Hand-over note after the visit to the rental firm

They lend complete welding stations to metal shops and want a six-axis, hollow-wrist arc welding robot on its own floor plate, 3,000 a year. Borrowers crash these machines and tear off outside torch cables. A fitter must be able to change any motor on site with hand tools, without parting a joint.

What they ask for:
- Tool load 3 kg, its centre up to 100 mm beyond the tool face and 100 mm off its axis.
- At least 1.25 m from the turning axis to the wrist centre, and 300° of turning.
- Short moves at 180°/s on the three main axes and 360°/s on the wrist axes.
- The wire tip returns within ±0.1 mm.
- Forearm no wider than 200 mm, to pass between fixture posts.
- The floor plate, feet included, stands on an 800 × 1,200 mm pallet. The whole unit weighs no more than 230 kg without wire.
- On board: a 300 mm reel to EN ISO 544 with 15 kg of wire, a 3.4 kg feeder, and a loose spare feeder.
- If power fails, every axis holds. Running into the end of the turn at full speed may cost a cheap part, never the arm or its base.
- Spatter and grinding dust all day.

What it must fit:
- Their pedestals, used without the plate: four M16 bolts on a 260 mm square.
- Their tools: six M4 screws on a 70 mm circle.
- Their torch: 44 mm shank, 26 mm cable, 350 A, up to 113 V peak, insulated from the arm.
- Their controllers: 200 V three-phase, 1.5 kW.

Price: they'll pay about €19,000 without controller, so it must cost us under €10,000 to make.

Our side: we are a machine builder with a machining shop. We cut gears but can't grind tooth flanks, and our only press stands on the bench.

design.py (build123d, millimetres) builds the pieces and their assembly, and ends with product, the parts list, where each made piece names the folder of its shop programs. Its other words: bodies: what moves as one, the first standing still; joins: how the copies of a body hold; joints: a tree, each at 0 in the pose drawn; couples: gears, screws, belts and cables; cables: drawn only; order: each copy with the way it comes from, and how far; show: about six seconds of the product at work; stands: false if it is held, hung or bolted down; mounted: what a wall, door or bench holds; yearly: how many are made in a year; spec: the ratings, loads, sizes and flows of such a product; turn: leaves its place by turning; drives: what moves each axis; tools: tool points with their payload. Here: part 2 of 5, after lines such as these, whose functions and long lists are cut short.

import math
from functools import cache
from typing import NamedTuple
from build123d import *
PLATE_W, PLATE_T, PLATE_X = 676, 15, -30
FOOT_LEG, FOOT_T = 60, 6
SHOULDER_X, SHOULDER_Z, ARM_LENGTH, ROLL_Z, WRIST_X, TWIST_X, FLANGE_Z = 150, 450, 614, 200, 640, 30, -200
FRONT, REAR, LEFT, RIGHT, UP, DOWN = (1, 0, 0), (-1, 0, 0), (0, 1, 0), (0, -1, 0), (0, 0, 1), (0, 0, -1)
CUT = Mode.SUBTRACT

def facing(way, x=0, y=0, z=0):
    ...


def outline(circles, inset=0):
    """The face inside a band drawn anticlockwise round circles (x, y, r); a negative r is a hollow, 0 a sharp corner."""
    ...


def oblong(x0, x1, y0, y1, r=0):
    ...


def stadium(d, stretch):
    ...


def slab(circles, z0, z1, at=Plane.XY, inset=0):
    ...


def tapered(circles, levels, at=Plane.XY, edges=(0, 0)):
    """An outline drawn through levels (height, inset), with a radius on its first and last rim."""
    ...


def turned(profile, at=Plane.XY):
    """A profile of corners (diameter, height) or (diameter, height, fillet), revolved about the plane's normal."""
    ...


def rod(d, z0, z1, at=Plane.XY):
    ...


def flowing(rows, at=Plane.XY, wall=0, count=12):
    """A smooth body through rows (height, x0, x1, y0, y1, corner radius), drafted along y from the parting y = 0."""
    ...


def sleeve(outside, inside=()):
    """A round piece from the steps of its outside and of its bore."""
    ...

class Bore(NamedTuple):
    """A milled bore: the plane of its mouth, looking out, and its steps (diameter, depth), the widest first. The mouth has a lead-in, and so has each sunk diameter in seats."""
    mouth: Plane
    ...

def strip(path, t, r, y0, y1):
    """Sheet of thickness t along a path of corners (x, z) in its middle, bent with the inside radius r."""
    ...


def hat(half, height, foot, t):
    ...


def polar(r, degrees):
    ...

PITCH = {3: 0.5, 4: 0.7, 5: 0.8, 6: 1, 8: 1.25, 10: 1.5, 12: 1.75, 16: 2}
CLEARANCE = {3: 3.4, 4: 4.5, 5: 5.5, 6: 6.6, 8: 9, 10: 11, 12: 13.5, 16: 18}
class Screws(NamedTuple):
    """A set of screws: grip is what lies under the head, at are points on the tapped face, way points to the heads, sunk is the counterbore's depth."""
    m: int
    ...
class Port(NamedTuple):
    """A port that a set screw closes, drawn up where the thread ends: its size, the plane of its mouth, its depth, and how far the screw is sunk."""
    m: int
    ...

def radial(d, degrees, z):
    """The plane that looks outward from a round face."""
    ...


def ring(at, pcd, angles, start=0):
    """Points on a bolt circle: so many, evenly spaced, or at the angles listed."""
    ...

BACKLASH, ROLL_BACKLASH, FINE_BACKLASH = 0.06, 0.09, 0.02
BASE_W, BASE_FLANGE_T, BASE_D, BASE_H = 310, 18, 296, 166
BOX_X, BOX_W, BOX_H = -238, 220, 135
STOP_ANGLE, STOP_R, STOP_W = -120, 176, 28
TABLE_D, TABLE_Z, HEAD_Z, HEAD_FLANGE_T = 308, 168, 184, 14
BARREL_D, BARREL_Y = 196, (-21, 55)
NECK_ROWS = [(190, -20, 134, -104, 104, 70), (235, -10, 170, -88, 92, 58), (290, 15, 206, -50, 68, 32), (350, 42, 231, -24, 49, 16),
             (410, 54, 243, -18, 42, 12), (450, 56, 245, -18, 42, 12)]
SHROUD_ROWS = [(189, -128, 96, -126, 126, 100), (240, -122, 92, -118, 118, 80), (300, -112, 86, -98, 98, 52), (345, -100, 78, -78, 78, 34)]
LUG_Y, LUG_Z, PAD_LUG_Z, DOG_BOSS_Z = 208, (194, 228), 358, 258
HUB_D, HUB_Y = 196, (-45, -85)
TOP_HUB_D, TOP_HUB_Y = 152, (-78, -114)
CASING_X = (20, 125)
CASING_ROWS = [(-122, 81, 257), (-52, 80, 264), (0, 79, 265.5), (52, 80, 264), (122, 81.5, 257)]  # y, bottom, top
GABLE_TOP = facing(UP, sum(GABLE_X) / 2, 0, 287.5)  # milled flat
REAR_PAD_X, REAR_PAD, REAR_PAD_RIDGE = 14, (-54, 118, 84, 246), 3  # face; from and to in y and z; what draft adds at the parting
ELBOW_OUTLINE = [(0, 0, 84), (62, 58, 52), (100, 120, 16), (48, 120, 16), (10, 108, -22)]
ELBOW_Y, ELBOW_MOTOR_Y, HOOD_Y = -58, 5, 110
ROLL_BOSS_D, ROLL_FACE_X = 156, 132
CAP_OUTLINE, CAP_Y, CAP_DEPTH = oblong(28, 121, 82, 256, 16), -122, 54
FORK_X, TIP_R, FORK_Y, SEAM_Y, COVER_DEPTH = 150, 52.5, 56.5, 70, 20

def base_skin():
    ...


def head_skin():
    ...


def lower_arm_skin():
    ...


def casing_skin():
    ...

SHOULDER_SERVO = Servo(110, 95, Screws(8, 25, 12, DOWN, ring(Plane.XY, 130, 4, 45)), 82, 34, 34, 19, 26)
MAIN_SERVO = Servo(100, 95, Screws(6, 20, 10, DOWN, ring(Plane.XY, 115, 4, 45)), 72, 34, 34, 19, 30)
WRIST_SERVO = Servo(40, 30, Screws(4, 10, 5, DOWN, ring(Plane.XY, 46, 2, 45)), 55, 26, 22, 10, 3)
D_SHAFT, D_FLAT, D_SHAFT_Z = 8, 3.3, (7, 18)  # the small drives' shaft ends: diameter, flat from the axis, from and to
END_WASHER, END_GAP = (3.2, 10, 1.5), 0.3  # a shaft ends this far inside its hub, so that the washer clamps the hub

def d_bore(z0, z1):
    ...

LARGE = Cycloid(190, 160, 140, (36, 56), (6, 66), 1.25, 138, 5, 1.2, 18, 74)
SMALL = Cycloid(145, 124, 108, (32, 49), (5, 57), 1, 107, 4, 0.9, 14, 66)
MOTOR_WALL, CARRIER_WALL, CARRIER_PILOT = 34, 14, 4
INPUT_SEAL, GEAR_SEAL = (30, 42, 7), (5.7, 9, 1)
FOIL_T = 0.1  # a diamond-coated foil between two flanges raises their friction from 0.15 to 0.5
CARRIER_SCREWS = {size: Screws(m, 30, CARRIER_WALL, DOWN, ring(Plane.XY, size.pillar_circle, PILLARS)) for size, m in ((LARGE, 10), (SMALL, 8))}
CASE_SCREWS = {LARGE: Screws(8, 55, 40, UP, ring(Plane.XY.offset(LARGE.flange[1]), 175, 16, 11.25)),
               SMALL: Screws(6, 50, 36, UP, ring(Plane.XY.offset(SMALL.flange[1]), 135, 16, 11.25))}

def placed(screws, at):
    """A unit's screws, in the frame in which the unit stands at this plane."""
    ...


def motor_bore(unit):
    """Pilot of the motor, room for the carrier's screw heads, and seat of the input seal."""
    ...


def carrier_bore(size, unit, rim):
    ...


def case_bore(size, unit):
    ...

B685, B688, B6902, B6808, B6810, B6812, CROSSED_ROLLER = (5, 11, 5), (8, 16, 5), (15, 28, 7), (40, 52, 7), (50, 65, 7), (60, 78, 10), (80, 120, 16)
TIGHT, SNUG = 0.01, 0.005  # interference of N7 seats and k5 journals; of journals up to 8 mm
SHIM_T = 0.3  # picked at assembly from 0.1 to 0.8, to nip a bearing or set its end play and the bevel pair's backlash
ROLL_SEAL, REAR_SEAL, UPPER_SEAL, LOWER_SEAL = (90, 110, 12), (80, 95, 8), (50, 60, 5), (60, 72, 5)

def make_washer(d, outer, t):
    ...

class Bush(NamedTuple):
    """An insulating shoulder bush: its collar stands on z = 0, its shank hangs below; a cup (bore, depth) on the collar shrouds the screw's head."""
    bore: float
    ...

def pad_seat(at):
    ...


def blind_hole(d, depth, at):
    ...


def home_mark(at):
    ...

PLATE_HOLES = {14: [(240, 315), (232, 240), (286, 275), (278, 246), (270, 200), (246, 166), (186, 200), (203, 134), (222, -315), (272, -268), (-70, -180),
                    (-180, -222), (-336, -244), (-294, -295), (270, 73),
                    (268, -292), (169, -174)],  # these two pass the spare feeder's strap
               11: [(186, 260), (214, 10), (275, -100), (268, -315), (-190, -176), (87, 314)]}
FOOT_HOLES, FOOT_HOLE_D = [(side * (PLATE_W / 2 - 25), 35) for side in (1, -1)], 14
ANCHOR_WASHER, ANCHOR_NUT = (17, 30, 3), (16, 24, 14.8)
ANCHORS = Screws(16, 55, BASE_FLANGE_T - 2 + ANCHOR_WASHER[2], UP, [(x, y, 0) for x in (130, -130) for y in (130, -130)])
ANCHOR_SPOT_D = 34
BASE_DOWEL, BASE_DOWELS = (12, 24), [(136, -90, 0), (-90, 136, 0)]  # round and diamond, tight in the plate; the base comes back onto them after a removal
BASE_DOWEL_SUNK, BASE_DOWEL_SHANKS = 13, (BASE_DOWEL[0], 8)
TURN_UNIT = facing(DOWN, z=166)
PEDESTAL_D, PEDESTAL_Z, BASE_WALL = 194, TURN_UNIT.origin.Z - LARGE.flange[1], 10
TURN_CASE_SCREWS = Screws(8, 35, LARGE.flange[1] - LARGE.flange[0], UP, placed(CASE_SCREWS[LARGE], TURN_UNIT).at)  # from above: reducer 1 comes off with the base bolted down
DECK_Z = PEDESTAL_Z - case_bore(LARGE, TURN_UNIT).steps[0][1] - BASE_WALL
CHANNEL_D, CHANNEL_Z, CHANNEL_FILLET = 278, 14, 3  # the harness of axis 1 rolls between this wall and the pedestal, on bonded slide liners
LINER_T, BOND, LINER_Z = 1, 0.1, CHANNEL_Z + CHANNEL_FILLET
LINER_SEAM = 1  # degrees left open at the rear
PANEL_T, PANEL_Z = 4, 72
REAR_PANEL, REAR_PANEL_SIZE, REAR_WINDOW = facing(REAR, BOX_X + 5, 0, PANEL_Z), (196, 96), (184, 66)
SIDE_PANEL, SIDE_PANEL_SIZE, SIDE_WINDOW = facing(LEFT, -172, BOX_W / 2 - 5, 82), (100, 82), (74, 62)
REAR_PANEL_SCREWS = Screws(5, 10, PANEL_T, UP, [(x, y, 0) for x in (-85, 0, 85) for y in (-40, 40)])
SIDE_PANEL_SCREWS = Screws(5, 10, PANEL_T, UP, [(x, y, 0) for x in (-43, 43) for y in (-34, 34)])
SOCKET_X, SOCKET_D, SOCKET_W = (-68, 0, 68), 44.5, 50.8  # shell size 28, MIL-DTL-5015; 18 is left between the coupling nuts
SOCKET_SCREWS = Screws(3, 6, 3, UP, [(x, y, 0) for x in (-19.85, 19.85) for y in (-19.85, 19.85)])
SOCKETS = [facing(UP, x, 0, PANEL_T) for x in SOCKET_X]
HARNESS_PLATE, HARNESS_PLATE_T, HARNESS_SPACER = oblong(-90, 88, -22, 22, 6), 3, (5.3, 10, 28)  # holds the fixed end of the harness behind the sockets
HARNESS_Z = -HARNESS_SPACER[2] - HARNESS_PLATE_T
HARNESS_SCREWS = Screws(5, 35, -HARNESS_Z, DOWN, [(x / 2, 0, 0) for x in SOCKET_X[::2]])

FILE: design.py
HARNESS_WAYS, HARNESS_WAY_D = [facing(DOWN, x, 0, HARNESS_Z) for x in SOCKET_X], (34, 30, 30)
HARNESS_GAP = 19  # each way is open to the plate's upper edge: the cable is laid in, and its split grommet is then pushed home
TURN_MARKS = [facing(REAR, 3 - BASE_D / 2, 0, BASE_H - 6), facing(REAR, -TABLE_D / 2, 0, TABLE_Z + 6)]  # base, turntable
GREASE_PLUG = Screws(6, 8, 0, UP, [])
BASE_PLUG = GREASE_PLUG._replace(way=REAR, at=[(2 - PEDESTAL_D / 2, 0, 93)])  # inlet of reducer 1, behind the connector plate
EARTH, LUG_T = facing(LEFT, -180, -91, 72), 1.7  # bare boss inside the box, opposite the battery plate
EARTH_SCREW = Screws(5, 8, LUG_T, LEFT, [tuple(EARTH.origin)])
BOARD_SIZE, BOARD_T, SPACER_H = (56, 24), 1.6, 5
BOARD = facing(DOWN, 0, -15, -SPACER_H)  # in the battery plate's frame
BOARD_SCREWS = Screws(3, 10, SPACER_H + BOARD_T, DOWN, [(x, BOARD.origin.Y, 0) for x in (-23, 23)])
BATTERY, BATTERY_SIZE, HOLDER_W, HOLDER_FOOT, CLIP_T = facing(DOWN, 0, 13), (36, 26, 18), 20, 15, 1
HOLDER_SCREWS = Screws(3, 4, CLIP_T, UP, [(x, 0, 0) for x in (-27.5, 27.5)])


def centred(size, r):
    return oblong(-size[0] / 2, size[0] / 2, -size[1] / 2, size[1] / 2, r)


def make_floor_plate():
    with BuildPart() as plate:
        add(slab(oblong(PLATE_X - PLATE_W / 2, PLATE_X + PLATE_W / 2, -PLATE_W / 2, PLATE_W / 2, 2), -PLATE_T, 0))
        for d, points in (*PLATE_HOLES.items(), (CLEARANCE[ANCHORS.m], ANCHORS.at), *zip(BASE_DOWEL_SHANKS, BASE_DOWELS)):
            with Locations(points):
                Hole(d / 2)
    return plate.part


def make_plate_foot():
    with BuildPart() as foot:
        with BuildSketch(Plane.YZ):
            Polygon((0, 0), (FOOT_LEG, 0), (FOOT_LEG, FOOT_T), (FOOT_T, FOOT_T), (FOOT_T, FOOT_LEG), (0, FOOT_LEG), align=None)
        extrude(amount=PLATE_W / 2, both=True)
        with Locations(FOOT_HOLES):
            Hole(FOOT_HOLE_D / 2)
    return foot.part


def base_room():
    """The channel round the pedestal in which the harness loops, and the inside of the connector box."""
    channel = turned([(0, PEDESTAL_Z), (PEDESTAL_D, PEDESTAL_Z), (PEDESTAL_D, CHANNEL_Z, CHANNEL_FILLET), (CHANNEL_D, CHANNEL_Z, CHANNEL_FILLET), (CHANNEL_D, BASE_H + 1), (0, BASE_H + 1)])
    box = tapered(oblong(BOX_X + 18, -70, -BOX_W / 2 + 14, BOX_W / 2 - 18, 8), [(12, 0), (BOX_H - BASE_WALL, 2)], edges=(4, 4))
    boss, niche = turned([(0, 0), (14, 0), (18, -8), (0, -8)], EARTH), turned([(0, 0), (15, 0), (19, 12), (0, 12)], *BASE_PLUG.planes())
    return channel + niche + (box - rod(CHANNEL_D - 2 * CHANNEL_FILLET - 1, 0, BASE_H) - boss)


def base_hollow():
    return turned([(0, -10), (PEDESTAL_D - 17, -10), (PEDESTAL_D - 22, DECK_Z, 5), (0, DECK_Z)])


def panel_openings():
    panels = (REAR_PANEL, REAR_PANEL_SIZE, REAR_WINDOW), (SIDE_PANEL, SIDE_PANEL_SIZE, SIDE_WINDOW)
    return [slab(centred((w + 6, h + 6), 10), 0, 8, at) + slab(centred(window, 10), -18, 0, at) for at, (w, h), window in panels]


def make_base():
    with BuildPart() as base:
        add(base_skin())
        add([base_room(), base_hollow()], mode=CUT)
        add([case_bore(LARGE, TURN_UNIT).solid(), *TURN_CASE_SCREWS.tapped(), *dowel_holes(BASE_DOWEL, BASE_DOWELS)], mode=CUT)
        add([*grease_ports(BASE_PLUG, 20), *EARTH_SCREW.tapped(), home_mark(TURN_MARKS[0])], mode=CUT)
        add([*ANCHORS.cleared(), *(rod(ANCHOR_SPOT_D, ANCHORS.grip - ANCHOR_WASHER[2], 30, plane) for plane in ANCHORS.planes())], mode=CUT)
        add([*panel_openings(), *placed(REAR_PANEL_SCREWS, REAR_PANEL).tapped(), *placed(SIDE_PANEL_SCREWS, SIDE_PANEL).tapped()], mode=CUT)
    return base.part


def make_wall_liner(r, top, window):
    half, z0, z1 = window
    with BuildPart() as liner:
        with BuildSketch(Plane.XZ.rotated((0, 0, 180 + LINER_SEAM / 2))):
            add(outline(oblong(r, r + LINER_T, LINER_Z, top)))
        revolve(revolution_arc=360 - LINER_SEAM)
        with BuildSketch(Plane.XZ.rotated((0, 0, 180 - half))):
            add(outline(oblong(r - 1, r + LINER_T + 1, z0, z1)))
        revolve(revolution_arc=2 * half, mode=CUT)
    return liner.part


def make_floor_liner():
    return make_washer(PEDESTAL_D + 2 * CHANNEL_FILLET + 2, CHANNEL_D - 2 * CHANNEL_FILLET - 2, LINER_T)


def make_connector_plate():
    with BuildPart() as plate:
        add(slab(centred(REAR_PANEL_SIZE, 8), 0, PANEL_T))
        add([*REAR_PANEL_SCREWS.cleared(), *HARNESS_SCREWS.tapped()], mode=CUT)
        for socket in SOCKETS:
            add([rod(SOCKET_D + 2, -PANEL_T, 0, socket), *placed(SOCKET_SCREWS, socket).tapped()], mode=CUT)
    return plate.part


def make_harness_plate():
    with BuildPart() as plate:
        add(slab(HARNESS_PLATE, HARNESS_Z, HARNESS_Z + HARNESS_PLATE_T))
        add([*HARNESS_SCREWS.cleared(), *(rod(d, -HARNESS_PLATE_T, 0, way) for way, d in zip(HARNESS_WAYS, HARNESS_WAY_D))], mode=CUT)
        add([slab(oblong(-HARNESS_GAP / 2, HARNESS_GAP / 2, 0, 30), -HARNESS_PLATE_T, 0, way) for way in HARNESS_WAYS], mode=CUT)
    return plate.part


@cache
def make_socket(pins):
    with BuildPart() as socket:
        add(slab(centred((SOCKET_W, SOCKET_W), 4), 0, SOCKET_SCREWS.grip))
        add(sleeve([(SOCKET_D, -16, 20)]))
        add([rod(SOCKET_D - 4, 6, 20), *SOCKET_SCREWS.cleared()], mode=CUT)
        add([rod(d, 6, 16, Plane(p)) for pcd, count, d in pins for p in ring(Plane.XY, pcd, count)])
        add(slab(oblong(-1.5, 1.5, SOCKET_D / 2 - 4, SOCKET_D / 2 - 1), 6, 19))  # key
    return socket.part


@cache
def make_earth_terminal():
    with BuildPart() as lug:
        add(slab([(0, 0, 4.75), (10, 0, 2.5)], 0, LUG_T))
        add(rod(5.5, 10, 18.25, facing(FRONT, z=2.8)))
        add([rod(5.3, 0, LUG_T), rod(3.8, 11, 19, facing(FRONT, z=2.8))], mode=CUT)
    return lug.part


def make_battery_plate():
    with BuildPart() as plate:
        add(slab(centred(SIDE_PANEL_SIZE, 8), 0, PANEL_T))
        add([*SIDE_PANEL_SCREWS.cleared(), *BOARD_SCREWS.tapped(), *placed(HOLDER_SCREWS, BATTERY).tapped()], mode=CUT)
    return plate.part


def make_battery_board():
    with BuildPart() as board:
        add(slab(centred(BOARD_SIZE, 0), 0, BOARD_T))
        with Locations([(x, 0) for x, _, _ in BOARD_SCREWS.at]):
            Hole(1.6)
    return board.part


def make_battery():
    with BuildPart() as pack:
        add(slab(centred(BATTERY_SIZE, 0), 0, BATTERY_SIZE[2]))
        fillet(pack.edges().filter_by(Axis.Y), 4)
    return pack.part


HOLDER_PATH = hat(BATTERY_SIZE[0] / 2, BATTERY_SIZE[2], HOLDER_FOOT, CLIP_T)


def make_battery_holder():
    with BuildPart() as holder:
        add(strip(HOLDER_PATH, CLIP_T, CLIP_T, -HOLDER_W / 2, HOLDER_W / 2))
        add(HOLDER_SCREWS.cleared(), mode=CUT)
    return holder.part


# ---------------------------------------------------------------- turning head
TURN_MOTOR = Plane((0, 0, TURN_UNIT.origin.Z + MOTOR_WALL), x_dir=RIGHT, z_dir=DOWN)
TABLE_LOW = TURN_UNIT.origin.Z - CARRIER_PILOT
TABLE_STEPS = [(156, TABLE_LOW, TABLE_Z), (TABLE_D, TABLE_Z, HEAD_Z), (146, HEAD_Z, TURN_MOTOR.origin.Z)]
SEAL_Z = TURN_UNIT.origin.Z + CARRIER_WALL
TABLE_BORE = [(LARGE.carrier_d, TABLE_LOW, TURN_UNIT.origin.Z), (36, TURN_UNIT.origin.Z, SEAL_Z - INPUT_SEAL[2]), (INPUT_SEAL[1], SEAL_Z - INPUT_SEAL[2], SEAL_Z),
              (MAIN_SERVO.pilot, SEAL_Z, TURN_MOTOR.origin.Z)]
UNDER_NECK, ROUND_FLANGE = ring(facing(UP, z=HEAD_Z), 274, (-10, 10)), ring(facing(UP, z=HEAD_Z), 286, range(50, 330, 20))
HEAD_SCREWS = Screws(8, 20, 7, DOWN, UNDER_NECK + ROUND_FLANGE, 9)
HEAD_THREADS = HEAD_SCREWS._replace(length=25, at=ROUND_FLANGE)
NECK_THREADS = HEAD_SCREWS._replace(at=UNDER_NECK)  # blind, within the foot of the neck's front wall
FOOT_SETBACK, MOUTH_SETBACK = 26, 18  # the core stands back from these threads, and at the well's mouth from the neck's rear
ROOF_Z, ROOF_R, ROOF_CORNER_R = 342, 5, 20  # the neck's hollow ends under a rounded roof
RIM_HOLE_D, RIM_HOLE_DEPTH, RIM_HOLES = 5, 4, [radial(TABLE_D, 13 * k, HEAD_Z + 5) for k in range(-2, 2)]  # a row in the front of the head's flange
HEAD_DOWEL, HEAD_DOWELS = (8, 16), ring(facing(UP, z=HEAD_Z), 286, (20, 200))
# The trunks are drawn in with their plugs on: their ways in turntable and side cap are slots, 34 x 50, for a motor plug (29) beside a sheathed trunk (18),
# and the head's takes a junction plug beside a trunk (40).
TABLE_WAYS, WAY_D, WAY_STRETCH, HEAD_WAY_D = [polar(106, a) for a in (-98, -128)], 34, 16, 42
TRUNK_WAY = stadium(WAY_D, WAY_STRETCH)
GROMMET_SEAT, GROMMET_RELIEF, GROMMET_RELIEF_DEPTH = facing(DOWN, *TABLE_WAYS[0], HEAD_Z), stadium(WAY_D + 4, WAY_STRETCH), 8  # the head's wall is cut back over the slot
HEAD_WAYS = [facing(RIGHT, x, -124, 268) for x in (6, -42)]
SHOULDER_UNIT = facing(RIGHT, SHOULDER_X, HUB_Y[0] + LARGE.flange[1], SHOULDER_Z)
SHOULDER_MOTOR = Plane(SHOULDER_UNIT.offset(-MOTOR_WALL).origin, x_dir=REAR, z_dir=RIGHT)
SHOULDER_RECESS = Bore(facing(LEFT, SHOULDER_X, BARREL_Y[1], SHOULDER_Z), [(158, BARREL_Y[1] - SHOULDER_MOTOR.origin.Y)])
SHOULDER_POCKET = carrier_bore(LARGE, SHOULDER_UNIT, SHOULDER_UNIT.origin.Y - BARREL_Y[0] + 2)._replace(lead=0)
SHOULDER_PAD = facing(UP, 2, -95, PAD_LUG_Z)
# The stop dog is a tough pin in a deep socket. Its buffer meets the base's rib half a degree past each end of the range. In a crash the pin bends, and is renewed:
# it yields at 630 N m, 19 kN on the rib's edge, so the 400 J of the stretched arm with payload at full speed bend it 36 degrees in 8 of the turn; it holds on to 65.
DOG_D, DOG_SOCKET_L, DOG_FREE_L, DOG_RELIEF_D = 22, 50, 60, 36
HEAD_DOG = facing(DOWN, *polar(STOP_R, STOP_ANGLE + 180), 200)  # the socket's mouth
DOG_STEPS = [(DOG_D - 0.04, -DOG_SOCKET_L, DOG_FREE_L)]
DOG_SOCKET = Bore(HEAD_DOG, [(DOG_D, DOG_SOCKET_L)])
DOG_BUFFER = (21.3, 30, 32)  # polyurethane, stretched over the dog, for knocks at teaching speed
DOG_SCREW = Screws(8, 20, DOG_BOSS_Z - HEAD_DOG.origin.Z - DOG_SOCKET_L, DOWN, [(0, 0, -DOG_SOCKET_L)], 4)  # only keeps the dog from dropping out
HAND_WAY = oblong(-42, 42, 256, 420, 14)  # the well is open to the rear, at the plugs of motor 1
SHOULDER_MARKS = [facing(REAR, SHOULDER_X - BARREL_D / 2, BARREL_Y[0] + 8, SHOULDER_Z), facing(REAR, -HUB_D / 2, HUB_Y[0] - 6)]  # head, lower arm
VENT_ANGLE, VENT_DEPTH, VENT_D, VENT_L = 110, 25, 4, 45  # vent of reducer 1: down from its plug, then aslant to below the input seal
TABLE_PLUG = GREASE_PLUG._replace(at=ring(facing(UP, z=TURN_MOTOR.origin.Z), 124, 1, VENT_ANGLE))
VENT = Plane((*polar(17, VENT_ANGLE), 169.4), z_dir=(*polar(-6, VENT_ANGLE), -1))
TRUNK_LEADS, WELDING_LEADS = ((-7.3, 16), (8.3, 14)), ((5.5, 15), (-8, 10))  # offset, diameter
# From the harness plate to the turntable each trunk runs in a resin-coated flat-wire coil spring, gripped at both ends; the two take the push, keep the loop open
# and carry the welding pair on their backs
SHEATHS = ((-8, 18), (9.2, 16))  # offset, diameter
CHANNEL_R, LOOP_Z, LOOP_R = (PEDESTAL_D + CHANNEL_D) / 4, 88, (48, 65)  # the rolling loop: its circle, its middle height, the radius of trunks and of welding pair
SADDLE_ANGLE, SADDLE_T, SADDLE_W, SADDLE_GAP = 138, 1.5, 12, 5  # the loop's upper run is tied to a saddle under the turntable, which drives it along the channel
SADDLE = Plane((*polar(CHANNEL_R, SADDLE_ANGLE), TABLE_Z), x_dir=(*polar(1, SADDLE_ANGLE + 90), 0), z_dir=DOWN)
SADDLE_PATH, SADDLE_SCREWS = hat(8, SADDLE_GAP, 17, SADDLE_T), Screws(4, 10, SADDLE_T, UP, [(x, 0, 0) for x in (-19, 19)])
TABLE_GROMMETS = [facing(DOWN, *p, TABLE_Z) for p in TABLE_WAYS]
HEAD_GROMMETS, HEAD_GROMMET_L = [way.offset(-7) for way in HEAD_WAYS], 25


def grease_ports(plugs, depth):
    return [*plugs.tapped(), *(rod(plugs.m - PITCH[plugs.m], -depth, 0, plane) for plane in plugs.planes())]


def dowel_holes(size, points):
    return [rod(size[0], -size[1] / 2 - 1, size[1] / 2 + 1, Plane(p)) for p in points]


def make_turntable():
    with BuildPart() as table:
        add(sleeve(TABLE_STEPS, TABLE_BORE))
        add([*placed(CARRIER_SCREWS[LARGE], TURN_UNIT).cleared(), *placed(MAIN_SERVO.screws, TURN_MOTOR).tapped(), *HEAD_SCREWS.cleared()], mode=CUT)
        add([slab(TRUNK_WAY, TABLE_Z, HEAD_Z, facing(UP, *TABLE_WAYS[0])), rod(WAY_D, TABLE_Z, HEAD_Z, facing(UP, *TABLE_WAYS[1]))], mode=CUT)
        add([*placed(SADDLE_SCREWS, SADDLE).tapped(), *grease_ports(TABLE_PLUG, VENT_DEPTH), rod(VENT_D, -VENT_L, 0, VENT)], mode=CUT)
        add([*dowel_holes(HEAD_DOWEL, HEAD_DOWELS), home_mark(TURN_MARKS[1])], mode=CUT)
    return table.part


@cache
def head_room():
    """The well of motor 1 and the hollow of the neck."""
    wall = 10
    mouth = (SHROUD_ROWS[-1][0] + 2, SHROUD_ROWS[-1][1], SHROUD_ROWS[-1][2] - MOUTH_SETBACK, *SHROUD_ROWS[-1][3:])
    foot = (HEAD_Z - 5, *(x - FOOT_SETBACK for x in NECK_ROWS[0][1:3]), *NECK_ROWS[0][3:])
    roof = (ROOF_Z, NECK_ROWS[2][1], *NECK_ROWS[3][2:5], ROOF_CORNER_R)
    with BuildPart() as room:
        add(flowing([foot, *NECK_ROWS[1:3], roof], wall=wall + 1, count=8))
        fillet(room.faces().sort_by(Axis.Z)[-1].edges(), ROOF_R)
        add(flowing([(HEAD_Z - 6, *SHROUD_ROWS[0][1:]), *SHROUD_ROWS[1:-1], mouth], wall=wall, count=8))
        add(slab(oblong(-70, 52, -54, 54, 6), 290, 420))
        add(slab(HAND_WAY, -135, -60, facing(FRONT)))
    return room.solid()


def make_turning_head():
    with BuildPart() as head:
        add(head_skin())
        add(head_room(), mode=CUT)
        add([SHOULDER_RECESS.solid(), motor_bore(SHOULDER_UNIT).solid(), SHOULDER_POCKET.solid()], mode=CUT)
        add([*placed(CARRIER_SCREWS[LARGE], SHOULDER_UNIT).cleared(), *placed(SHOULDER_SERVO.screws, SHOULDER_MOTOR).tapped()], mode=CUT)
        add([*HEAD_THREADS.tapped(), *NECK_THREADS.tapped(), *dowel_holes(HEAD_DOWEL, HEAD_DOWELS), *(rod(HEAD_WAY_D, -42, 0, way) for way in HEAD_WAYS)], mode=CUT)
        add([*pad_seat(SHOULDER_PAD), *SPOOL_PLATE_SCREWS.tapped(), home_mark(SHOULDER_MARKS[0])], mode=CUT)
        add([slab(GROMMET_RELIEF, -GROMMET_RELIEF_DEPTH, 0, GROMMET_SEAT), *(blind_hole(RIM_HOLE_D, RIM_HOLE_DEPTH, plane) for plane in RIM_HOLES)], mode=CUT)
        add([rod(DOG_RELIEF_D, 0, 10, HEAD_DOG), DOG_SOCKET.solid(), *placed(DOG_SCREW, HEAD_DOG).cleared()], mode=CUT)
    return head.part


def make_stop_dog():
    with BuildPart() as dog:
        add(sleeve(DOG_STEPS))
        add(DOG_SCREW.tapped(), mode=CUT)
    return dog.part


# ---------------------------------------------------------------- lower arm
LOWER_UNIT, UPPER_UNIT = facing(RIGHT, y=SHOULDER_UNIT.origin.Y), facing(RIGHT, 0, ELBOW_MOTOR_Y - MOTOR_WALL, ARM_LENGTH)
SHOULDER_RING, ELBOW_RING = placed(CASE_SCREWS[LARGE], LOWER_UNIT), placed(CASE_SCREWS[SMALL], UPPER_UNIT)
HUB_PLUGS = GREASE_PLUG._replace(way=RIGHT, at=[*ring(facing(RIGHT, y=HUB_Y[1]), 110, 2, 20), *ring(facing(RIGHT, 0, TOP_HUB_Y[1], ARM_LENGTH), 80, 2, 20)])
CHANNEL_W, CHANNEL_Y, WEB_T, RIB_T = 56, -134, 8, 7
RIB_Z = (135, 430)  # above the ribs the slender neck is solid behind the channel; along them the screwed guard closes the channel to a box
RIB_FIELD, RIB_KNOTS = oblong(-36, 36, *RIB_Z, 8), ((215, 1), (300, -1), (365, 1))  # height of each fork of ribs, and its way
GUARD, GUARD_SIZE, GUARD_T = facing(RIGHT, 0, -169, 328), (86, 256), 3
GUARD_SCREWS = Screws(5, 12, GUARD_T, UP, [(x, y, 0) for x in (-35.5, 35.5) for y in (-40, 40)])
# Welding cable and gas hose climb outside the guard, under a cover on spacers; the cover's long screws also hold the guard's corners
LEAD_SPACER, LEAD_COVER_T, LEAD_COVER_L = (5.3, 10, 21), 2, 254
LEAD_COVER_Z = GUARD_T + LEAD_SPACER[2]
LEAD_COVER_PATH = [(-43.5, 9), (-43.5, LEAD_COVER_Z + LEAD_COVER_T / 2), (43.5, LEAD_COVER_Z + LEAD_COVER_T / 2), (43.5, 9)]  # in the guard's frame
LEAD_COVER_SCREWS = Screws(5, 35, LEAD_COVER_Z + LEAD_COVER_T, UP, [(x, y, 0) for x in (-35.5, 35.5) for y in (-118, 118)])
GUARD_CLAMP = facing(UP, 12, 0, GUARD_T)  # in the guard's frame
LINER = (32, 18, 14)
CLAMP_PATH, CLAMP_W = hat(LINER[0] / 2, LINER[1], 14, CLIP_T), 10
CLAMP_SCREWS = Screws(3, 4, CLIP_T, UP, [(x, 0, 0) for x in (-25, 25)])
CLAMP_RELIEFS, RELIEF = [GUARD.from_local_coords((GUARD_CLAMP.origin.X + CLAMP_SCREWS.at[1][0], GUARD_CLAMP.origin.Y))], (5, 2)
CLEAT = (CHANNEL_W - 1, CHANNEL_Y - GUARD.origin.Y, 16)  # the guard squeezes two of these on the harness
# The loop over the elbow closes to a radius of 34 at the least. So under the guard each trunk's cores part into two thin strands, one outside the other
STRAND_D, STRAND_OFFSETS, STRAND_FORK_Z = 10, (-5.5, 5.5), 380
STRANDS = tuple((s, STRAND_D, out) for s, _ in TRUNK_LEADS for out in STRAND_OFFSETS)
CLEATS = [facing(RIGHT, 0, CHANNEL_Y, GUARD.origin.Z + z) for z in (-116, 116)]
ARM_EARTH = Plane((16, CHANNEL_Y, 289), x_dir=DOWN, z_dir=RIGHT)  # bare spot in the channel, over a rib
ARM_EARTH_SCREW = EARTH_SCREW._replace(way=RIGHT, at=[tuple(ARM_EARTH.origin)])
PAIR_WAY = [(20, -180, 50), (18, -183, 130), *((GUARD_CLAMP.origin.X, GUARD.origin.Y - GUARD_T - LINER[1] / 2, GUARD.origin.Z + z) for z in (-80, 0, 80)),
            (18, -176, 490), (26, -164, 540), (34, -150, 590)]  # of welding cable and gas hose, up the arm
TIES = [Plane(PAIR_WAY[k], x_dir=Vector(LEFT).cross(along), z_dir=along) for k in (1, 6) for along in [Vector(PAIR_WAY[k + 1]) - Vector(PAIR_WAY[k - 1])]]
TIE_W, TIE_T, TIE_BITE = 4.8, 1.3, 0.3
ELBOW_MARKS = [facing(REAR, -TOP_HUB_D / 2, TOP_HUB_Y[0] - 6, ARM_LENGTH), facing(REAR, 1 - ELBOW_OUTLINE[0][2], ELBOW_Y + 8)]  # lower arm, casing


def arm_channel():
    return tapered(oblong(-CHANNEL_W / 2, CHANNEL_W / 2, 60, 590, 10), [(-CHANNEL_Y, 1), (185, 0)], Plane.XZ, (6, 0))


def arm_pockets():
    with BuildPart() as pockets:
        with BuildSketch(Plane.XZ.offset(-CHANNEL_Y - WEB_T)) as field:
            add(outline(RIB_FIELD))
            for z, way in RIB_KNOTS:
                with Locations((0, z)):
                    for angle, length in ((35 * way, 60), (180 - 35 * way, 60), (-90 * way, 85 if z == RIB_KNOTS[0][0] else 40)):
                        Rectangle(length, RIB_T, rotation=angle, align=(Align.MIN, Align.CENTER), mode=CUT)
            fillet([v for v in field.vertices() if abs(v.X) < 27 or RIB_Z[0] + 9 < v.Y < RIB_Z[1] - 9], 4)
        extrude(amount=-90)
    return pockets.solids()


def make_lower_arm():
    with BuildPart() as arm:
        add(lower_arm_skin())
        add([arm_channel(), *arm_pockets()], mode=CUT)
        add([slab(centred((140, 400), 0), 0, 10, GUARD), *placed(GUARD_SCREWS, GUARD).tapped(), *placed(LEAD_COVER_SCREWS, GUARD).tapped()], mode=CUT)
        add([rod(RELIEF[0], -RELIEF[1], 0, Plane(p, z_dir=RIGHT)) for p in CLAMP_RELIEFS], mode=CUT)
        add([case_bore(LARGE, LOWER_UNIT).solid(), case_bore(SMALL, UPPER_UNIT).solid()], mode=CUT)
        add([*SHOULDER_RING.cleared(), *ELBOW_RING.cleared(), *grease_ports(HUB_PLUGS, 16)], mode=CUT)
        add([*ARM_EARTH_SCREW.tapped(), home_mark(SHOULDER_MARKS[1]), home_mark(ELBOW_MARKS[0])], mode=CUT)
    return arm.part


def make_cable_guard():
    with BuildPart() as guard:
        add(slab(centred(GUARD_SIZE, 6), 0, GUARD_T))
        add([*GUARD_SCREWS.cleared(), *LEAD_COVER_SCREWS.cleared(), *placed(CLAMP_SCREWS, GUARD_CLAMP).tapped()], mode=CUT)
    return guard.part


def make_lead_cover():
    with BuildPart() as cover:
        add(strip(LEAD_COVER_PATH, LEAD_COVER_T, LEAD_COVER_T, -LEAD_COVER_L / 2, LEAD_COVER_L / 2))
        add(LEAD_COVER_SCREWS.cleared(), mode=CUT)
    return cover.part


@cache
def make_cable_clamp():
    with BuildPart() as clamp:
        add(strip(CLAMP_PATH, CLIP_T, CLIP_T, -CLAMP_W / 2, CLAMP_W / 2))
        add(CLAMP_SCREWS.cleared(), mode=CUT)
    return clamp.part


def make_tie(bundle, head):
    """A cable tie round a bundle of circles, with its ratchet head at a point."""
    x, y = head
    with BuildPart() as tie:
        add(slab(bundle, -TIE_W / 2, TIE_W / 2, inset=-TIE_T))
        add(slab(oblong(x - 3, x + 3, y - 3, y + 3, 1), -4, 4))
        add(slab(bundle, -4, 4), mode=CUT)
    return tie.part


@cache
def make_cable_tie():
    return make_tie([(s, 0, d / 2 - TIE_BITE) for s, d in WELDING_LEADS], (min(s - d / 2 for s, d in WELDING_LEADS) - 3, 0))


def make_harness_saddle():
    with BuildPart() as saddle:
        add(strip(SADDLE_PATH, SADDLE_T, SADDLE_T, -SADDLE_W / 2, SADDLE_W / 2))
        add(SADDLE_SCREWS.cleared(), mode=CUT)
    return saddle.part


def make_harness_tie():
    """Round the saddle's bridge and the four cables; x runs outward, y down from the turntable."""
    (power, signal), (current, gas) = ([(s, TABLE_Z - LOOP_Z - r, d / 2 - TIE_BITE) for s, d in leads] for leads, r in zip((SHEATHS, WELDING_LEADS), LOOP_R))
    bridge = [(side * SADDLE_W / 2, SADDLE_GAP + 0.5, 0.5) for side in (-1, 1)]
    return make_tie([*bridge, current, signal, power, gas], (0, power[1] + power[2] + 2))


# ---------------------------------------------------------------- strain wave set, size 17: the ring seats on z = 0, the cup hangs below
WAVE_RATIO, SPLINE_D, SPLINE_W, SPLINE_BORE, CUP_Z, CUP_BOSS_D, CUP_ROOM_D, WAVE_HUB_Z = 50, 60, 6.5, 43.2, -21.5, 27.2, 45, 11
RIM_GAP = 1  # cap and adapter are recessed over the flexspline's rim, which turns and flexes
SPLINE_SCREWS = Screws(3, 16, 11.5, UP, ring(Plane.XY, 54, 12, 45))
CUP_SCREWS = Screws(3, 10, 5, UP, ring(Plane.XY.offset(CUP_Z), 19, 6))


@cache
def make_circular_spline():
    with BuildPart() as spline:
        add(sleeve([(SPLINE_D - 0.02, 0, SPLINE_W)], [(SPLINE_BORE, 0, SPLINE_W)]))
        add(SPLINE_SCREWS.cleared(), mode=CUT)
    return spline.part


@cache
def make_flexspline():
    d, boss = SPLINE_BORE - 0.3, CUP_Z + CUP_SCREWS.grip
    with BuildPart() as cup:
        add(turned([(B685[1] - TIGHT, CUP_Z + FOIL_T), (CUP_BOSS_D - 0.02, CUP_Z + FOIL_T), (CUP_BOSS_D - 0.02, CUP_Z + 2.5), (d, CUP_Z + 2.5, 2), (d, SPLINE_W),
                    (d - 1.4, SPLINE_W), (d - 1.4, CUP_Z + 3.2, 1.3), (CUP_BOSS_D, CUP_Z + 3.2), (CUP_BOSS_D, boss), (B685[1] - TIGHT, boss)]))
        add(CUP_SCREWS.cleared(), mode=CUT)
    return cup.part


@cache
def make_wave_generator():
    with BuildPart() as plug:
        add(sleeve([(SPLINE_BORE - 1.8, 0, 6), (19, 6, WAVE_HUB_Z - 1), (10.4, WAVE_HUB_Z - 1, WAVE_HUB_Z)]))
        add([turned([(33, 4), (38, 4), (38, 6), (33, 6)]), d_bore(0, WAVE_HUB_Z)], mode=CUT)
    return plug.part


# ---------------------------------------------------------------- elbow casing and roll drive
ELBOW_UNIT = facing(RIGHT, y=UPPER_UNIT.origin.Y)
ELBOW_MOTOR = Plane((0, ELBOW_MOTOR_Y, 0), x_dir=REAR, z_dir=RIGHT)
ELBOW_POCKET = carrier_bore(SMALL, ELBOW_UNIT, ELBOW_UNIT.origin.Y - ELBOW_Y)
CASING_ROOM = oblong(32, 108, 90, 248, 30)
HUB_ROOM, HUB_WALL = [(84, 22, 8), (98, 52, 8), (98, 118, 8), (44, 118, 8), (44, 80, 8)], 8  # cores out the neck between box and hub
ROLL_AXIS = facing(FRONT, z=ROLL_Z)
ROLL_TEETH, ROLL_PINION_TEETH, ROLL_GEAR_X, ROLL_BEARING_X, PASSAGE_D = 110, 70, (90, 105), 114, 52
ROLL_JOINT_X = ROLL_BEARING_X + 11
ROLL_RACE_X = ROLL_BEARING_X + CROSSED_ROLLER[2]
GEAR_FLOOR_X = ROLL_GEAR_X[0] - 3
GEAR_CASE_D, GEAR_CASE_X, PINION_ROOM_D, GEAR_CASE_WALL = 130, GEAR_FLOOR_X - REAR_SEAL[2] - 3, 80, 7
ROLL_BORE = Bore(ROLL_AXIS.offset(ROLL_FACE_X), [(d, ROLL_FACE_X - x) for d, x in ((CROSSED_ROLLER[1], ROLL_BEARING_X), (ROLL_TEETH + 4, GEAR_FLOOR_X))])
REAR_SEAL_SEAT = Bore(ROLL_AXIS.offset(GEAR_FLOOR_X), [(REAR_SEAL[1], REAR_SEAL[2]), (88, GEAR_FLOOR_X - GEAR_CASE_X + 1)])
ROLL_SHAFT_STEPS = [(REAR_SEAL[0], GEAR_CASE_X, ROLL_GEAR_X[0]), (ROLL_TEETH + 2, *ROLL_GEAR_X), (90, ROLL_GEAR_X[1], ROLL_BEARING_X - SHIM_T),
                    (CROSSED_ROLLER[0] + TIGHT, ROLL_BEARING_X - SHIM_T, ROLL_JOINT_X)]
ROLL_SHAFT_BORE = [(PASSAGE_D, GEAR_CASE_X, ROLL_JOINT_X)]
ROLL_SCREWS = Screws(5, 45, ROLL_JOINT_X - ROLL_GEAR_X[0], DOWN, ring(Plane.XY.offset(ROLL_JOINT_X), 65, 10), ROLL_GEAR_X[0] - GEAR_CASE_X)
CLAMP_RING_STEPS = [(CROSSED_ROLLER[1] - 0.05, ROLL_RACE_X + SHIM_T, ROLL_FACE_X), (150, ROLL_FACE_X, FORK_X - 2)]
ROLL_SEAL_X = FORK_X - 3 - ROLL_SEAL[2]
CLAMP_RING_BORE = [(ROLL_SEAL[1] - 6, ROLL_RACE_X + SHIM_T, ROLL_SEAL_X), (ROLL_SEAL[1], ROLL_SEAL_X, FORK_X - 2)]
ROLL_MARKS = [facing(REAR, -CLAMP_RING_STEPS[1][0] / 2, 0, FORK_X - 7), facing(RIGHT, FORK_X + 5, -69)]  # clamp ring, forearm

CLAMP_RING_SCREWS = Screws(5, 20, 10, UP, ring(Plane.XY.offset(ROLL_FACE_X), 135, 8, 22.5), 6)
RING_PORT_ANGLE = 188  # old grease leaves the roll bearing by a slanted hole to a plug on the clamp ring's right
RING_PORT, RING_DUCT_D, RING_DUCT_L = radial(CLAMP_RING_STEPS[1][0], RING_PORT_ANGLE, 140), 2, 14
RING_PLUG = GREASE_PLUG._replace(way=tuple(RING_PORT.z_dir), at=[tuple(RING_PORT.origin)])
RING_DUCT = Plane((*polar(51, RING_PORT_ANGLE), 131.7), z_dir=(*polar(-2, RING_PORT_ANGLE), -1))
GUIDE = facing(REAR, REAR_PAD_X, 0, ROLL_Z)
GUIDE_SEAT = Bore(GUIDE, [(74, 30)])
GUIDE_SCREWS = Screws(4, 10, 5, UP, ring(Plane.XY, 88, 2, -48))
# The torch cable runs in a tube of its own, which lies between shoulders in guide and forearm and goes in after the harness; the wrist's leads twist in the ring outside it.
TUBE_D, TUBE_BORE, TUBE_X = 42.4, 40, (36, 188)
GUIDE_END_Z, GUIDE_NOSE_D, GUIDE_SHOULDER_Z = -40, 49, REAR_PAD_X - TUBE_X[0] + 0.5
GUIDE_STEPS = [(GUIDE_NOSE_D, GUIDE_END_Z, -14), (73.7, -14, 0), (104, 0, GUIDE_SCREWS.grip)]
GUIDE_BORE = [(TUBE_D + 0.4, GUIDE_END_Z, GUIDE_SHOULDER_Z), (TUBE_BORE, GUIDE_SHOULDER_Z, GUIDE_SCREWS.grip)]
GUIDE_FLANGE = [corner for x, y, _ in GUIDE_SCREWS.at for corner in ((x, y, 6), (0, 0, 40))]
WRIST_LEAD_D, WRIST_LEAD_ANGLES, LEAD_TIE_X = 4, (159, 173, 187, 201), 49  # the four leads are tied to the guide's nose, on its right
ROLL_OFFSET = polar((ROLL_TEETH + ROLL_PINION_TEETH) / 2, -360 * 13 / ROLL_TEETH)
ROLL_DRIVE = facing(REAR, REAR_PAD_X, ROLL_OFFSET[0], ROLL_Z + ROLL_OFFSET[1])  # the drive's z looks to the rear
ROLL_DRIVE_SEAT = Bore(ROLL_DRIVE, [(78, 22)])
THROAT_D, THROAT_Z = 75, (-52, REAR_PAD_X - GEAR_FLOOR_X)  # beside the rear seal the tunnel is cast narrow and milled to pass the pinion: 5 of wall stay round the seal
THROAT = Bore(ROLL_DRIVE.offset(THROAT_Z[0]), [(THROAT_D, THROAT_Z[0] - THROAT_Z[1] + 1)], 0)
ROLL_SPLINE_Z, ROLL_FLANGE_T = 8, 10
ROLL_MOTOR_Z = ROLL_SPLINE_Z + D_SHAFT_Z[1]
PINION_Z = REAR_PAD_X - ROLL_GEAR_X[1]
PINION_HUB_Z = PINION_Z + 22
ROLL_BEARINGS_Z = (PINION_HUB_Z + SHIM_T, -35)
ROLL_HOUSING_STEPS = [(38, ROLL_BEARINGS_Z[0], -32), (56, -32, -10), (77.97, -10, 0), (98, 0, ROLL_FLANGE_T), (70, ROLL_FLANGE_T, 17)]
ROLL_HOUSING_BORE = [(B6902[1] - TIGHT, ROLL_BEARINGS_Z[0], ROLL_BEARINGS_Z[0] + B6902[2]), (25, ROLL_BEARINGS_Z[0] + B6902[2], ROLL_BEARINGS_Z[1]),
                     (B6902[1] - TIGHT, ROLL_BEARINGS_Z[1], -27), (CUP_ROOM_D, -27, ROLL_SPLINE_Z), (SPLINE_D, ROLL_SPLINE_Z, 17)]
ROLL_HOUSING_SCREWS = Screws(5, 20, ROLL_FLANGE_T, UP, ring(Plane.XY, 88, 4, 20))
ROLL_SPLINE = Plane.XY.offset(ROLL_SPLINE_Z)
ROLL_SPLINE_SCREWS = placed(Screws(3, 25, D_SHAFT_Z[1], UP, [p for k, p in enumerate(SPLINE_SCREWS.at) if k % 3]), ROLL_SPLINE)  # the motor's corners cover four holes
ROLL_MOTOR = facing(DOWN, z=ROLL_MOTOR_Z)
ROLL_MOTOR_SCREWS = placed(WRIST_SERVO.screws, ROLL_MOTOR)._replace(length=14)
ROLL_MOTOR_THREADS = ROLL_MOTOR_SCREWS._replace(length=16)  # tapped through; the screws end short of the recess
ADAPTER_Z = ROLL_SPLINE_Z + SPLINE_W
ADAPTER_STEPS = [(SPLINE_D - 0.03, ADAPTER_Z, ROLL_MOTOR_Z)]
ADAPTER_BORE = [(CUP_ROOM_D, ADAPTER_Z, ADAPTER_Z + RIM_GAP), (WRIST_SERVO.pilot, ADAPTER_Z + RIM_GAP, ROLL_MOTOR_Z)]
ROLL_INLET = Port(5, radial(SPLINE_D, 45, 21), 17)  # grease for reducer 4 enters behind the wave generator, passes the teeth and leaves from round the cup
ROLL_OUTLET = Port(5, radial(ROLL_HOUSING_STEPS[3][0], -45, 4.5), 28)
OUTPUT_FACE_Z = ROLL_SPLINE_Z + CUP_Z
PINION_SEAT_D, PINION_KEY, PINION_KEYWAY_R = 12, (4, 18), 8
ROLL_OUTPUT_STEPS = [(PINION_SEAT_D + 2 * TIGHT, PINION_Z + END_GAP, PINION_HUB_Z), (B6902[0] + TIGHT, PINION_HUB_Z, ROLL_BEARINGS_Z[1] + B6902[2]),
                     (19, ROLL_BEARINGS_Z[1] + B6902[2], -25), (CUP_BOSS_D, -25, OUTPUT_FACE_Z), (B685[1] - 0.03, OUTPUT_FACE_Z, OUTPUT_FACE_Z + 3)]
SCISSOR_Z, SCISSOR_W, PINION_HUB_D = PINION_Z + 9, 6, 22
ROLL_PINION_STEPS = [(ROLL_PINION_TEETH + 2, PINION_Z, SCISSOR_Z), (PINION_HUB_D - 0.04, SCISSOR_Z, PINION_HUB_Z)]
ROLL_PINION_BORE = [(PINION_SEAT_D, PINION_Z, PINION_HUB_Z)]
# Springs turn the scissor gear against the pinion, so that the two bear on opposite flanks of the roll shaft's teeth and leave no play.
# Five of 204 N on a radius of 23 hold 37 N m at axis 4, twice its rated torque; weight and rated load ask 15.3 N m, and 30 with full speed reached in 0.2 s.
SCISSOR_STEPS, SCISSOR_BORE = ([(d, SCISSOR_Z, SCISSOR_Z + SCISSOR_W)] for d in (ROLL_PINION_TEETH + 2, PINION_HUB_D))
SCISSOR_TURN = math.degrees(2 * ROLL_BACKLASH / (ROLL_PINION_TEETH / 2))
SPRINGS, SPRING_R, SPRING_D, SPRING_WIRE, SPRING_L, SPRING_FREE_L, SPRING_RATE = 5, 23, 8, 1.6, 13, 17, 51
SPRING_POCKET_W, SPRING_POCKET_L, SPRING_POCKET_DEPTH = SPRING_D + 3.2, SPRING_FREE_L + 1, SPRING_D / 2 + 0.1  # the springs drop in slack
SPRING_POCKET = oblong(SPRING_R - SPRING_POCKET_W / 2, SPRING_R + SPRING_POCKET_W / 2, -SPRING_L / 2, SPRING_POCKET_L - SPRING_L / 2, 1.6)
PINION_POCKETS, SCISSOR_POCKETS = ([Plane((0, 0, SCISSOR_Z), x_dir=(*polar(1, 360 * (k + 1) / (SPRINGS + 1) - turn), 0), z_dir=way) for k in range(SPRINGS)]
                                   for way, turn in ((UP, 0), (DOWN, SCISSOR_TURN)))
# In place of a sixth pocket both halves have a reamed hole. Wound on the bench until their teeth line up, they take a draw pin, ISO 8735 6 x 16, and slide into mesh;
# the pin is then drawn out through the port in the casing's front, which is also the drain of the gear room.
LOCK_PIN_D = 6
PINION_TURN = math.degrees(math.atan2(-ROLL_OFFSET[1], ROLL_OFFSET[0])) + 180 / ROLL_PINION_TEETH - SCISSOR_TURN / 2
LOCK_PORT = Port(8, facing(FRONT, *ROLL_DRIVE.from_local_coords((*polar(SPRING_R, PINION_TURN), REAR_PAD_X - CASING_X[1] + 1))), 18, 1.5)
CIRCLIP_T, CIRCLIP_GROOVE = 1.2, (21, SCISSOR_Z + SCISSOR_W + 0.05, SCISSOR_Z + SCISSOR_W + 1.35)  # DIN 471, 22 x 1.2
PINION_WASHER = (5.3, 15, 1.2)
PINION_SCREW = Screws(5, 8, PINION_WASHER[2] + END_GAP, DOWN, [(0, 0, PINION_Z + END_GAP)])
KEY_SEAT = facing(FRONT, 3.8, 0, (PINION_Z + PINION_HUB_Z) / 2)
CAP, COVER_WALL = facing(RIGHT, y=CAP_Y), 3
CAP_SCREWS = Screws(5, 16, 5, UP, [(x, z, 0) for x in (37, 112) for z in (91, 247)])
CAP_WAY = Plane((74.5, 76, 26), x_dir=FRONT, z_dir=RIGHT)  # in the cap's frame
CAP_GROMMET = CAP_WAY.offset(-6.3)
JUNCTION_PLATE, JUNCTION_PLATE_T = oblong(36, 117, 160, 204, 4), 2  # the harness parts here, under the side cap; in the cap's frame
JUNCTION_PLATE_SCREWS = Screws(4, 10, JUNCTION_PLATE_T, UP, [(112.5, z, 0) for z in (167, 197)])
JUNCTION, JUNCTION_SIZE = facing(UP, 70, 182, JUNCTION_PLATE_T), (48, 28, 28)
JUNCTION_SCREWS = Screws(3, 6, 3, UP, [(x, 0, 0) for x in (-29, 29)])
BAY_DEPTH, JUNCTION_PLUG_L = 14, 22
BAY_OUTLINES = ([(-9, -9.5, 0), (9, -9.5, 0), (9, 5.5, 0), (5, 9.5, 0), (-9, 9.5, 0)],  # power: too wide for the encoders' bay; the cut corner is the key
                [(-7.5, -11, 0), (7.5, -11, 0), (7.5, 11, 0), (-3.5, 11, 0), (-7.5, 7, 0)])  # encoders: too long for the power bay, and keyed on the other hand
BAYS = [Plane((side * 11.5, -JUNCTION_SIZE[1] / 2, JUNCTION_SIZE[2] / 2), x_dir=(side, 0, 0), z_dir=RIGHT) for side in (-1, 1)]  # power, encoders
REAR_WAY, REAR_WAY_D = facing(REAR, REAR_PAD_X, 76, 212), 36
MOTOR_LEADS = (-4, 7), (4, 5)  # power and encoder lead: offset, diameter
BRACKET_T, BRACKET_R, BRACKET_Y, SHELF_Z, FEEDER_X = 6, 8, (-52, 14), 95, -190
BRACKET_PATH = [(-320, SHELF_Z - BRACKET_T / 2), (REAR_PAD_X - BRACKET_T / 2, SHELF_Z - BRACKET_T / 2), (REAR_PAD_X - BRACKET_T / 2, 158)]
BRACKET_SCREWS = Screws(6, 16, BRACKET_T, REAR, [(REAR_PAD_X, y, z) for y in (-40, 2) for z in (130, 148)])
GUSSET_T, GUSSET_Y = 4, -19
GUSSET = [(-105, SHELF_Z, 0), (-4, SHELF_Z, 0), (REAR_PAD_X - BRACKET_T, SHELF_Z + 12, 0), (REAR_PAD_X - BRACKET_T, 154, 0), (0, 154, 0), (-105, SHELF_Z + 6, 0)]
FEEDER_BUSH = Bush(6.2, 8.7, 2.5, 16, 3)  # the feeder is at welding potential
FEEDER = facing(UP, FEEDER_X, 0, SHELF_Z + FEEDER_BUSH.collar_t)
FEEDER_SCREWS = Screws(6, 20, BRACKET_T + 2 * FEEDER_BUSH.collar_t, DOWN, [(x, y, 0) for x in (-64, 64) for y in (-40, 2)])
BUSH_HOLES = Screws(8, 0, BRACKET_T, DOWN, [(FEEDER_X + x, y, SHELF_Z) for x, y, _ in FEEDER_SCREWS.at])  # the bushes take the holes of an M8
ELBOW_PAD = facing(DOWN, 92, -104, 82)  # the long pad meets the lower arm just past the range, well before the forearm can
CASING_PLUG = GREASE_PLUG._replace(way=LEFT, at=[(sum(ROLL_GEAR_X) / 2, CASING_ROWS[-1][0], ROLL_DRIVE.origin.Z)])  # inlet, on to the roll pinion's teeth
CASING_VENT = Port(6, GABLE_TOP, 40)  # over the roll gear, beyond the mesh
# Two eyebolts, DIN 580 M12, go in here for transport: with the lower arm 10 degrees back they stand over the centre of gravity
EYE_THREADS = Screws(12, 20.5, 0, UP, [tuple(GABLE_TOP.from_local_coords((0, y))) for y in (-34, 34)])
LEAD_HOLDER, LEAD_HOLDER_T, LEAD_HOLDER_W = Plane((-165, 0, 0), x_dir=RIGHT, z_dir=UP), 4, 24  # takes the pull of welding cable and gas hose off the feeder
HOLDER_CLAMP = Plane((79, 0, 176), x_dir=DOWN, z_dir=FRONT)  # in the holder's frame
LEAD_HOLDER_PATH = [(x - LEAD_HOLDER_T / 2, z - LEAD_HOLDER_T / 2) for x, z in ((22, SHELF_Z - BRACKET_T), (HOLDER_CLAMP.origin.X, SHELF_Z - BRACKET_T), (HOLDER_CLAMP.origin.X, 210))]


@cache
def casing_room():
    """The dry room of the harness; walls round the roll gear and its pinion part it from their grease."""
    (_, y, z), r = ROLL_DRIVE.origin, PINION_ROOM_D / 2 + GEAR_CASE_WALL
    with BuildPart() as room:
        add(tapered(CASING_ROOM, [(-CAP_Y + 4, 0), (-112, 0)], Plane.XZ, (0, 6)))
        add(tapered(HUB_ROOM, [(HUB_WALL - ELBOW_MOTOR_Y, 0), (-ELBOW_Y - HUB_WALL, 0)], Plane.XZ, (4, 4)))
        add(turned([(0, GEAR_CASE_X), (GEAR_CASE_D - 16, GEAR_CASE_X, 4), (GEAR_CASE_D, GEAR_CASE_X + 9, 4), (GEAR_CASE_D, ROLL_BEARING_X), (0, ROLL_BEARING_X)], ROLL_AXIS), mode=CUT)
        add(slab([(y, z, r), (y - 26, 80, 0), (120, 80, 0), (120, z + 28, 0)], CASING_X[0], ROLL_BEARING_X, facing(FRONT)), mode=CUT)
    return room.solid()


def pinion_room():
    """The cored tunnel from the roll drive's seat to the roll gear, with a hollow for the pinion's screw."""
    (near, far), cored = THROAT_Z, THROAT_D - 6
    return turned([(0, -18), (PINION_ROOM_D - 8, -18), (PINION_ROOM_D, -21), (PINION_ROOM_D, near), (cored, near - 8), (cored, far), (PINION_ROOM_D, far - 0.5),
                   (PINION_ROOM_D, PINION_Z - 4, 3), (26, PINION_Z - 4, 3), (20, PINION_Z - 10, 3), (0, PINION_Z - 10)], ROLL_DRIVE)


def make_elbow_casing():
    with BuildPart() as casing:
        add(casing_skin())
        add([casing_room(), pinion_room()], mode=CUT)
        add([bore.solid() for bore in (motor_bore(ELBOW_UNIT), ELBOW_POCKET, ROLL_BORE, REAR_SEAL_SEAT, GUIDE_SEAT, ROLL_DRIVE_SEAT, THROAT)], mode=CUT)
        add([*placed(CARRIER_SCREWS[SMALL], ELBOW_UNIT).cleared(), *placed(MAIN_SERVO.screws, ELBOW_MOTOR).tapped()], mode=CUT)
        add([*placed(CLAMP_RING_SCREWS, ROLL_AXIS).tapped(), *placed(ROLL_HOUSING_SCREWS, ROLL_DRIVE).tapped(), *placed(CAP_SCREWS, CAP).tapped()], mode=CUT)
        add([*BRACKET_SCREWS.tapped(), *placed(GUIDE_SCREWS, GUIDE).tapped(), rod(REAR_WAY_D, -26, 0, REAR_WAY), *pad_seat(ELBOW_PAD)], mode=CUT)
        add(slab(centred((60, 140), 0), 0, 10, GABLE_TOP), mode=CUT)
        add([*grease_ports(CASING_PLUG, 20), CASING_VENT.solid(), LOCK_PORT.solid()], mode=CUT)
        add([*EYE_THREADS.tapped(), *placed(JUNCTION_PLATE_SCREWS, CAP).tapped(), home_mark(ELBOW_MARKS[1])], mode=CUT)
    return casing.part


def scallops(rim, points, r, levels, at=Plane.XY):
    """A notch at each screw of a cover, open to its rim."""
    edge, notches = outline(rim).outer_wire(), []
    for p in map(Vector, points):
        out = p + (edge.closest_points(p)[0] - p).normalized() * 10
        notches.append(tapered([(p.X, p.Y, r), (out.X, out.Y, r + 4)], levels, at))
    return notches


def side_cap_skin():
    return tapered(CAP_OUTLINE, [(0, 0), (CAP_DEPTH, 3)], edges=(0, 7)) - scallops(CAP_OUTLINE, CAP_SCREWS.at, 5, [(CAP_SCREWS.grip, 0), (CAP_DEPTH + 1, -1.5)])


def side_cap_room():
    room = tapered(CAP_OUTLINE, [(0, COVER_WALL), (CAP_DEPTH - COVER_WALL, COVER_WALL + 3)], edges=(0, 4))
    return room - scallops(CAP_OUTLINE, CAP_SCREWS.at, 5 + COVER_WALL, [(-1, 0), (CAP_DEPTH + 1, -1.5)])


def make_side_cap():
    with BuildPart() as cap:
        add(side_cap_skin())
        add(side_cap_room(), mode=CUT)
        add([*CAP_SCREWS.cleared(), slab(TRUNK_WAY, -16, 0, CAP_WAY)], mode=CUT)
    return cap.part


def make_junction_plate():
    with BuildPart() as plate:
        add(slab(JUNCTION_PLATE, 0, JUNCTION_PLATE_T))
        add([*JUNCTION_PLATE_SCREWS.cleared(), *placed(JUNCTION_SCREWS, JUNCTION).tapped()], mode=CUT)
    return plate.part


def make_junction_socket():
    with BuildPart() as socket:
        add(slab(centred(JUNCTION_SIZE, 1), 0, JUNCTION_SIZE[2]))
        add(slab([(x, y, 4.5) for x, y, _ in JUNCTION_SCREWS.at], 0, JUNCTION_SCREWS.grip))
        add([*JUNCTION_SCREWS.cleared(), *(slab(shape, -BAY_DEPTH, 0, bay) for shape, bay in zip(BAY_OUTLINES, BAYS))], mode=CUT)
    return socket.part
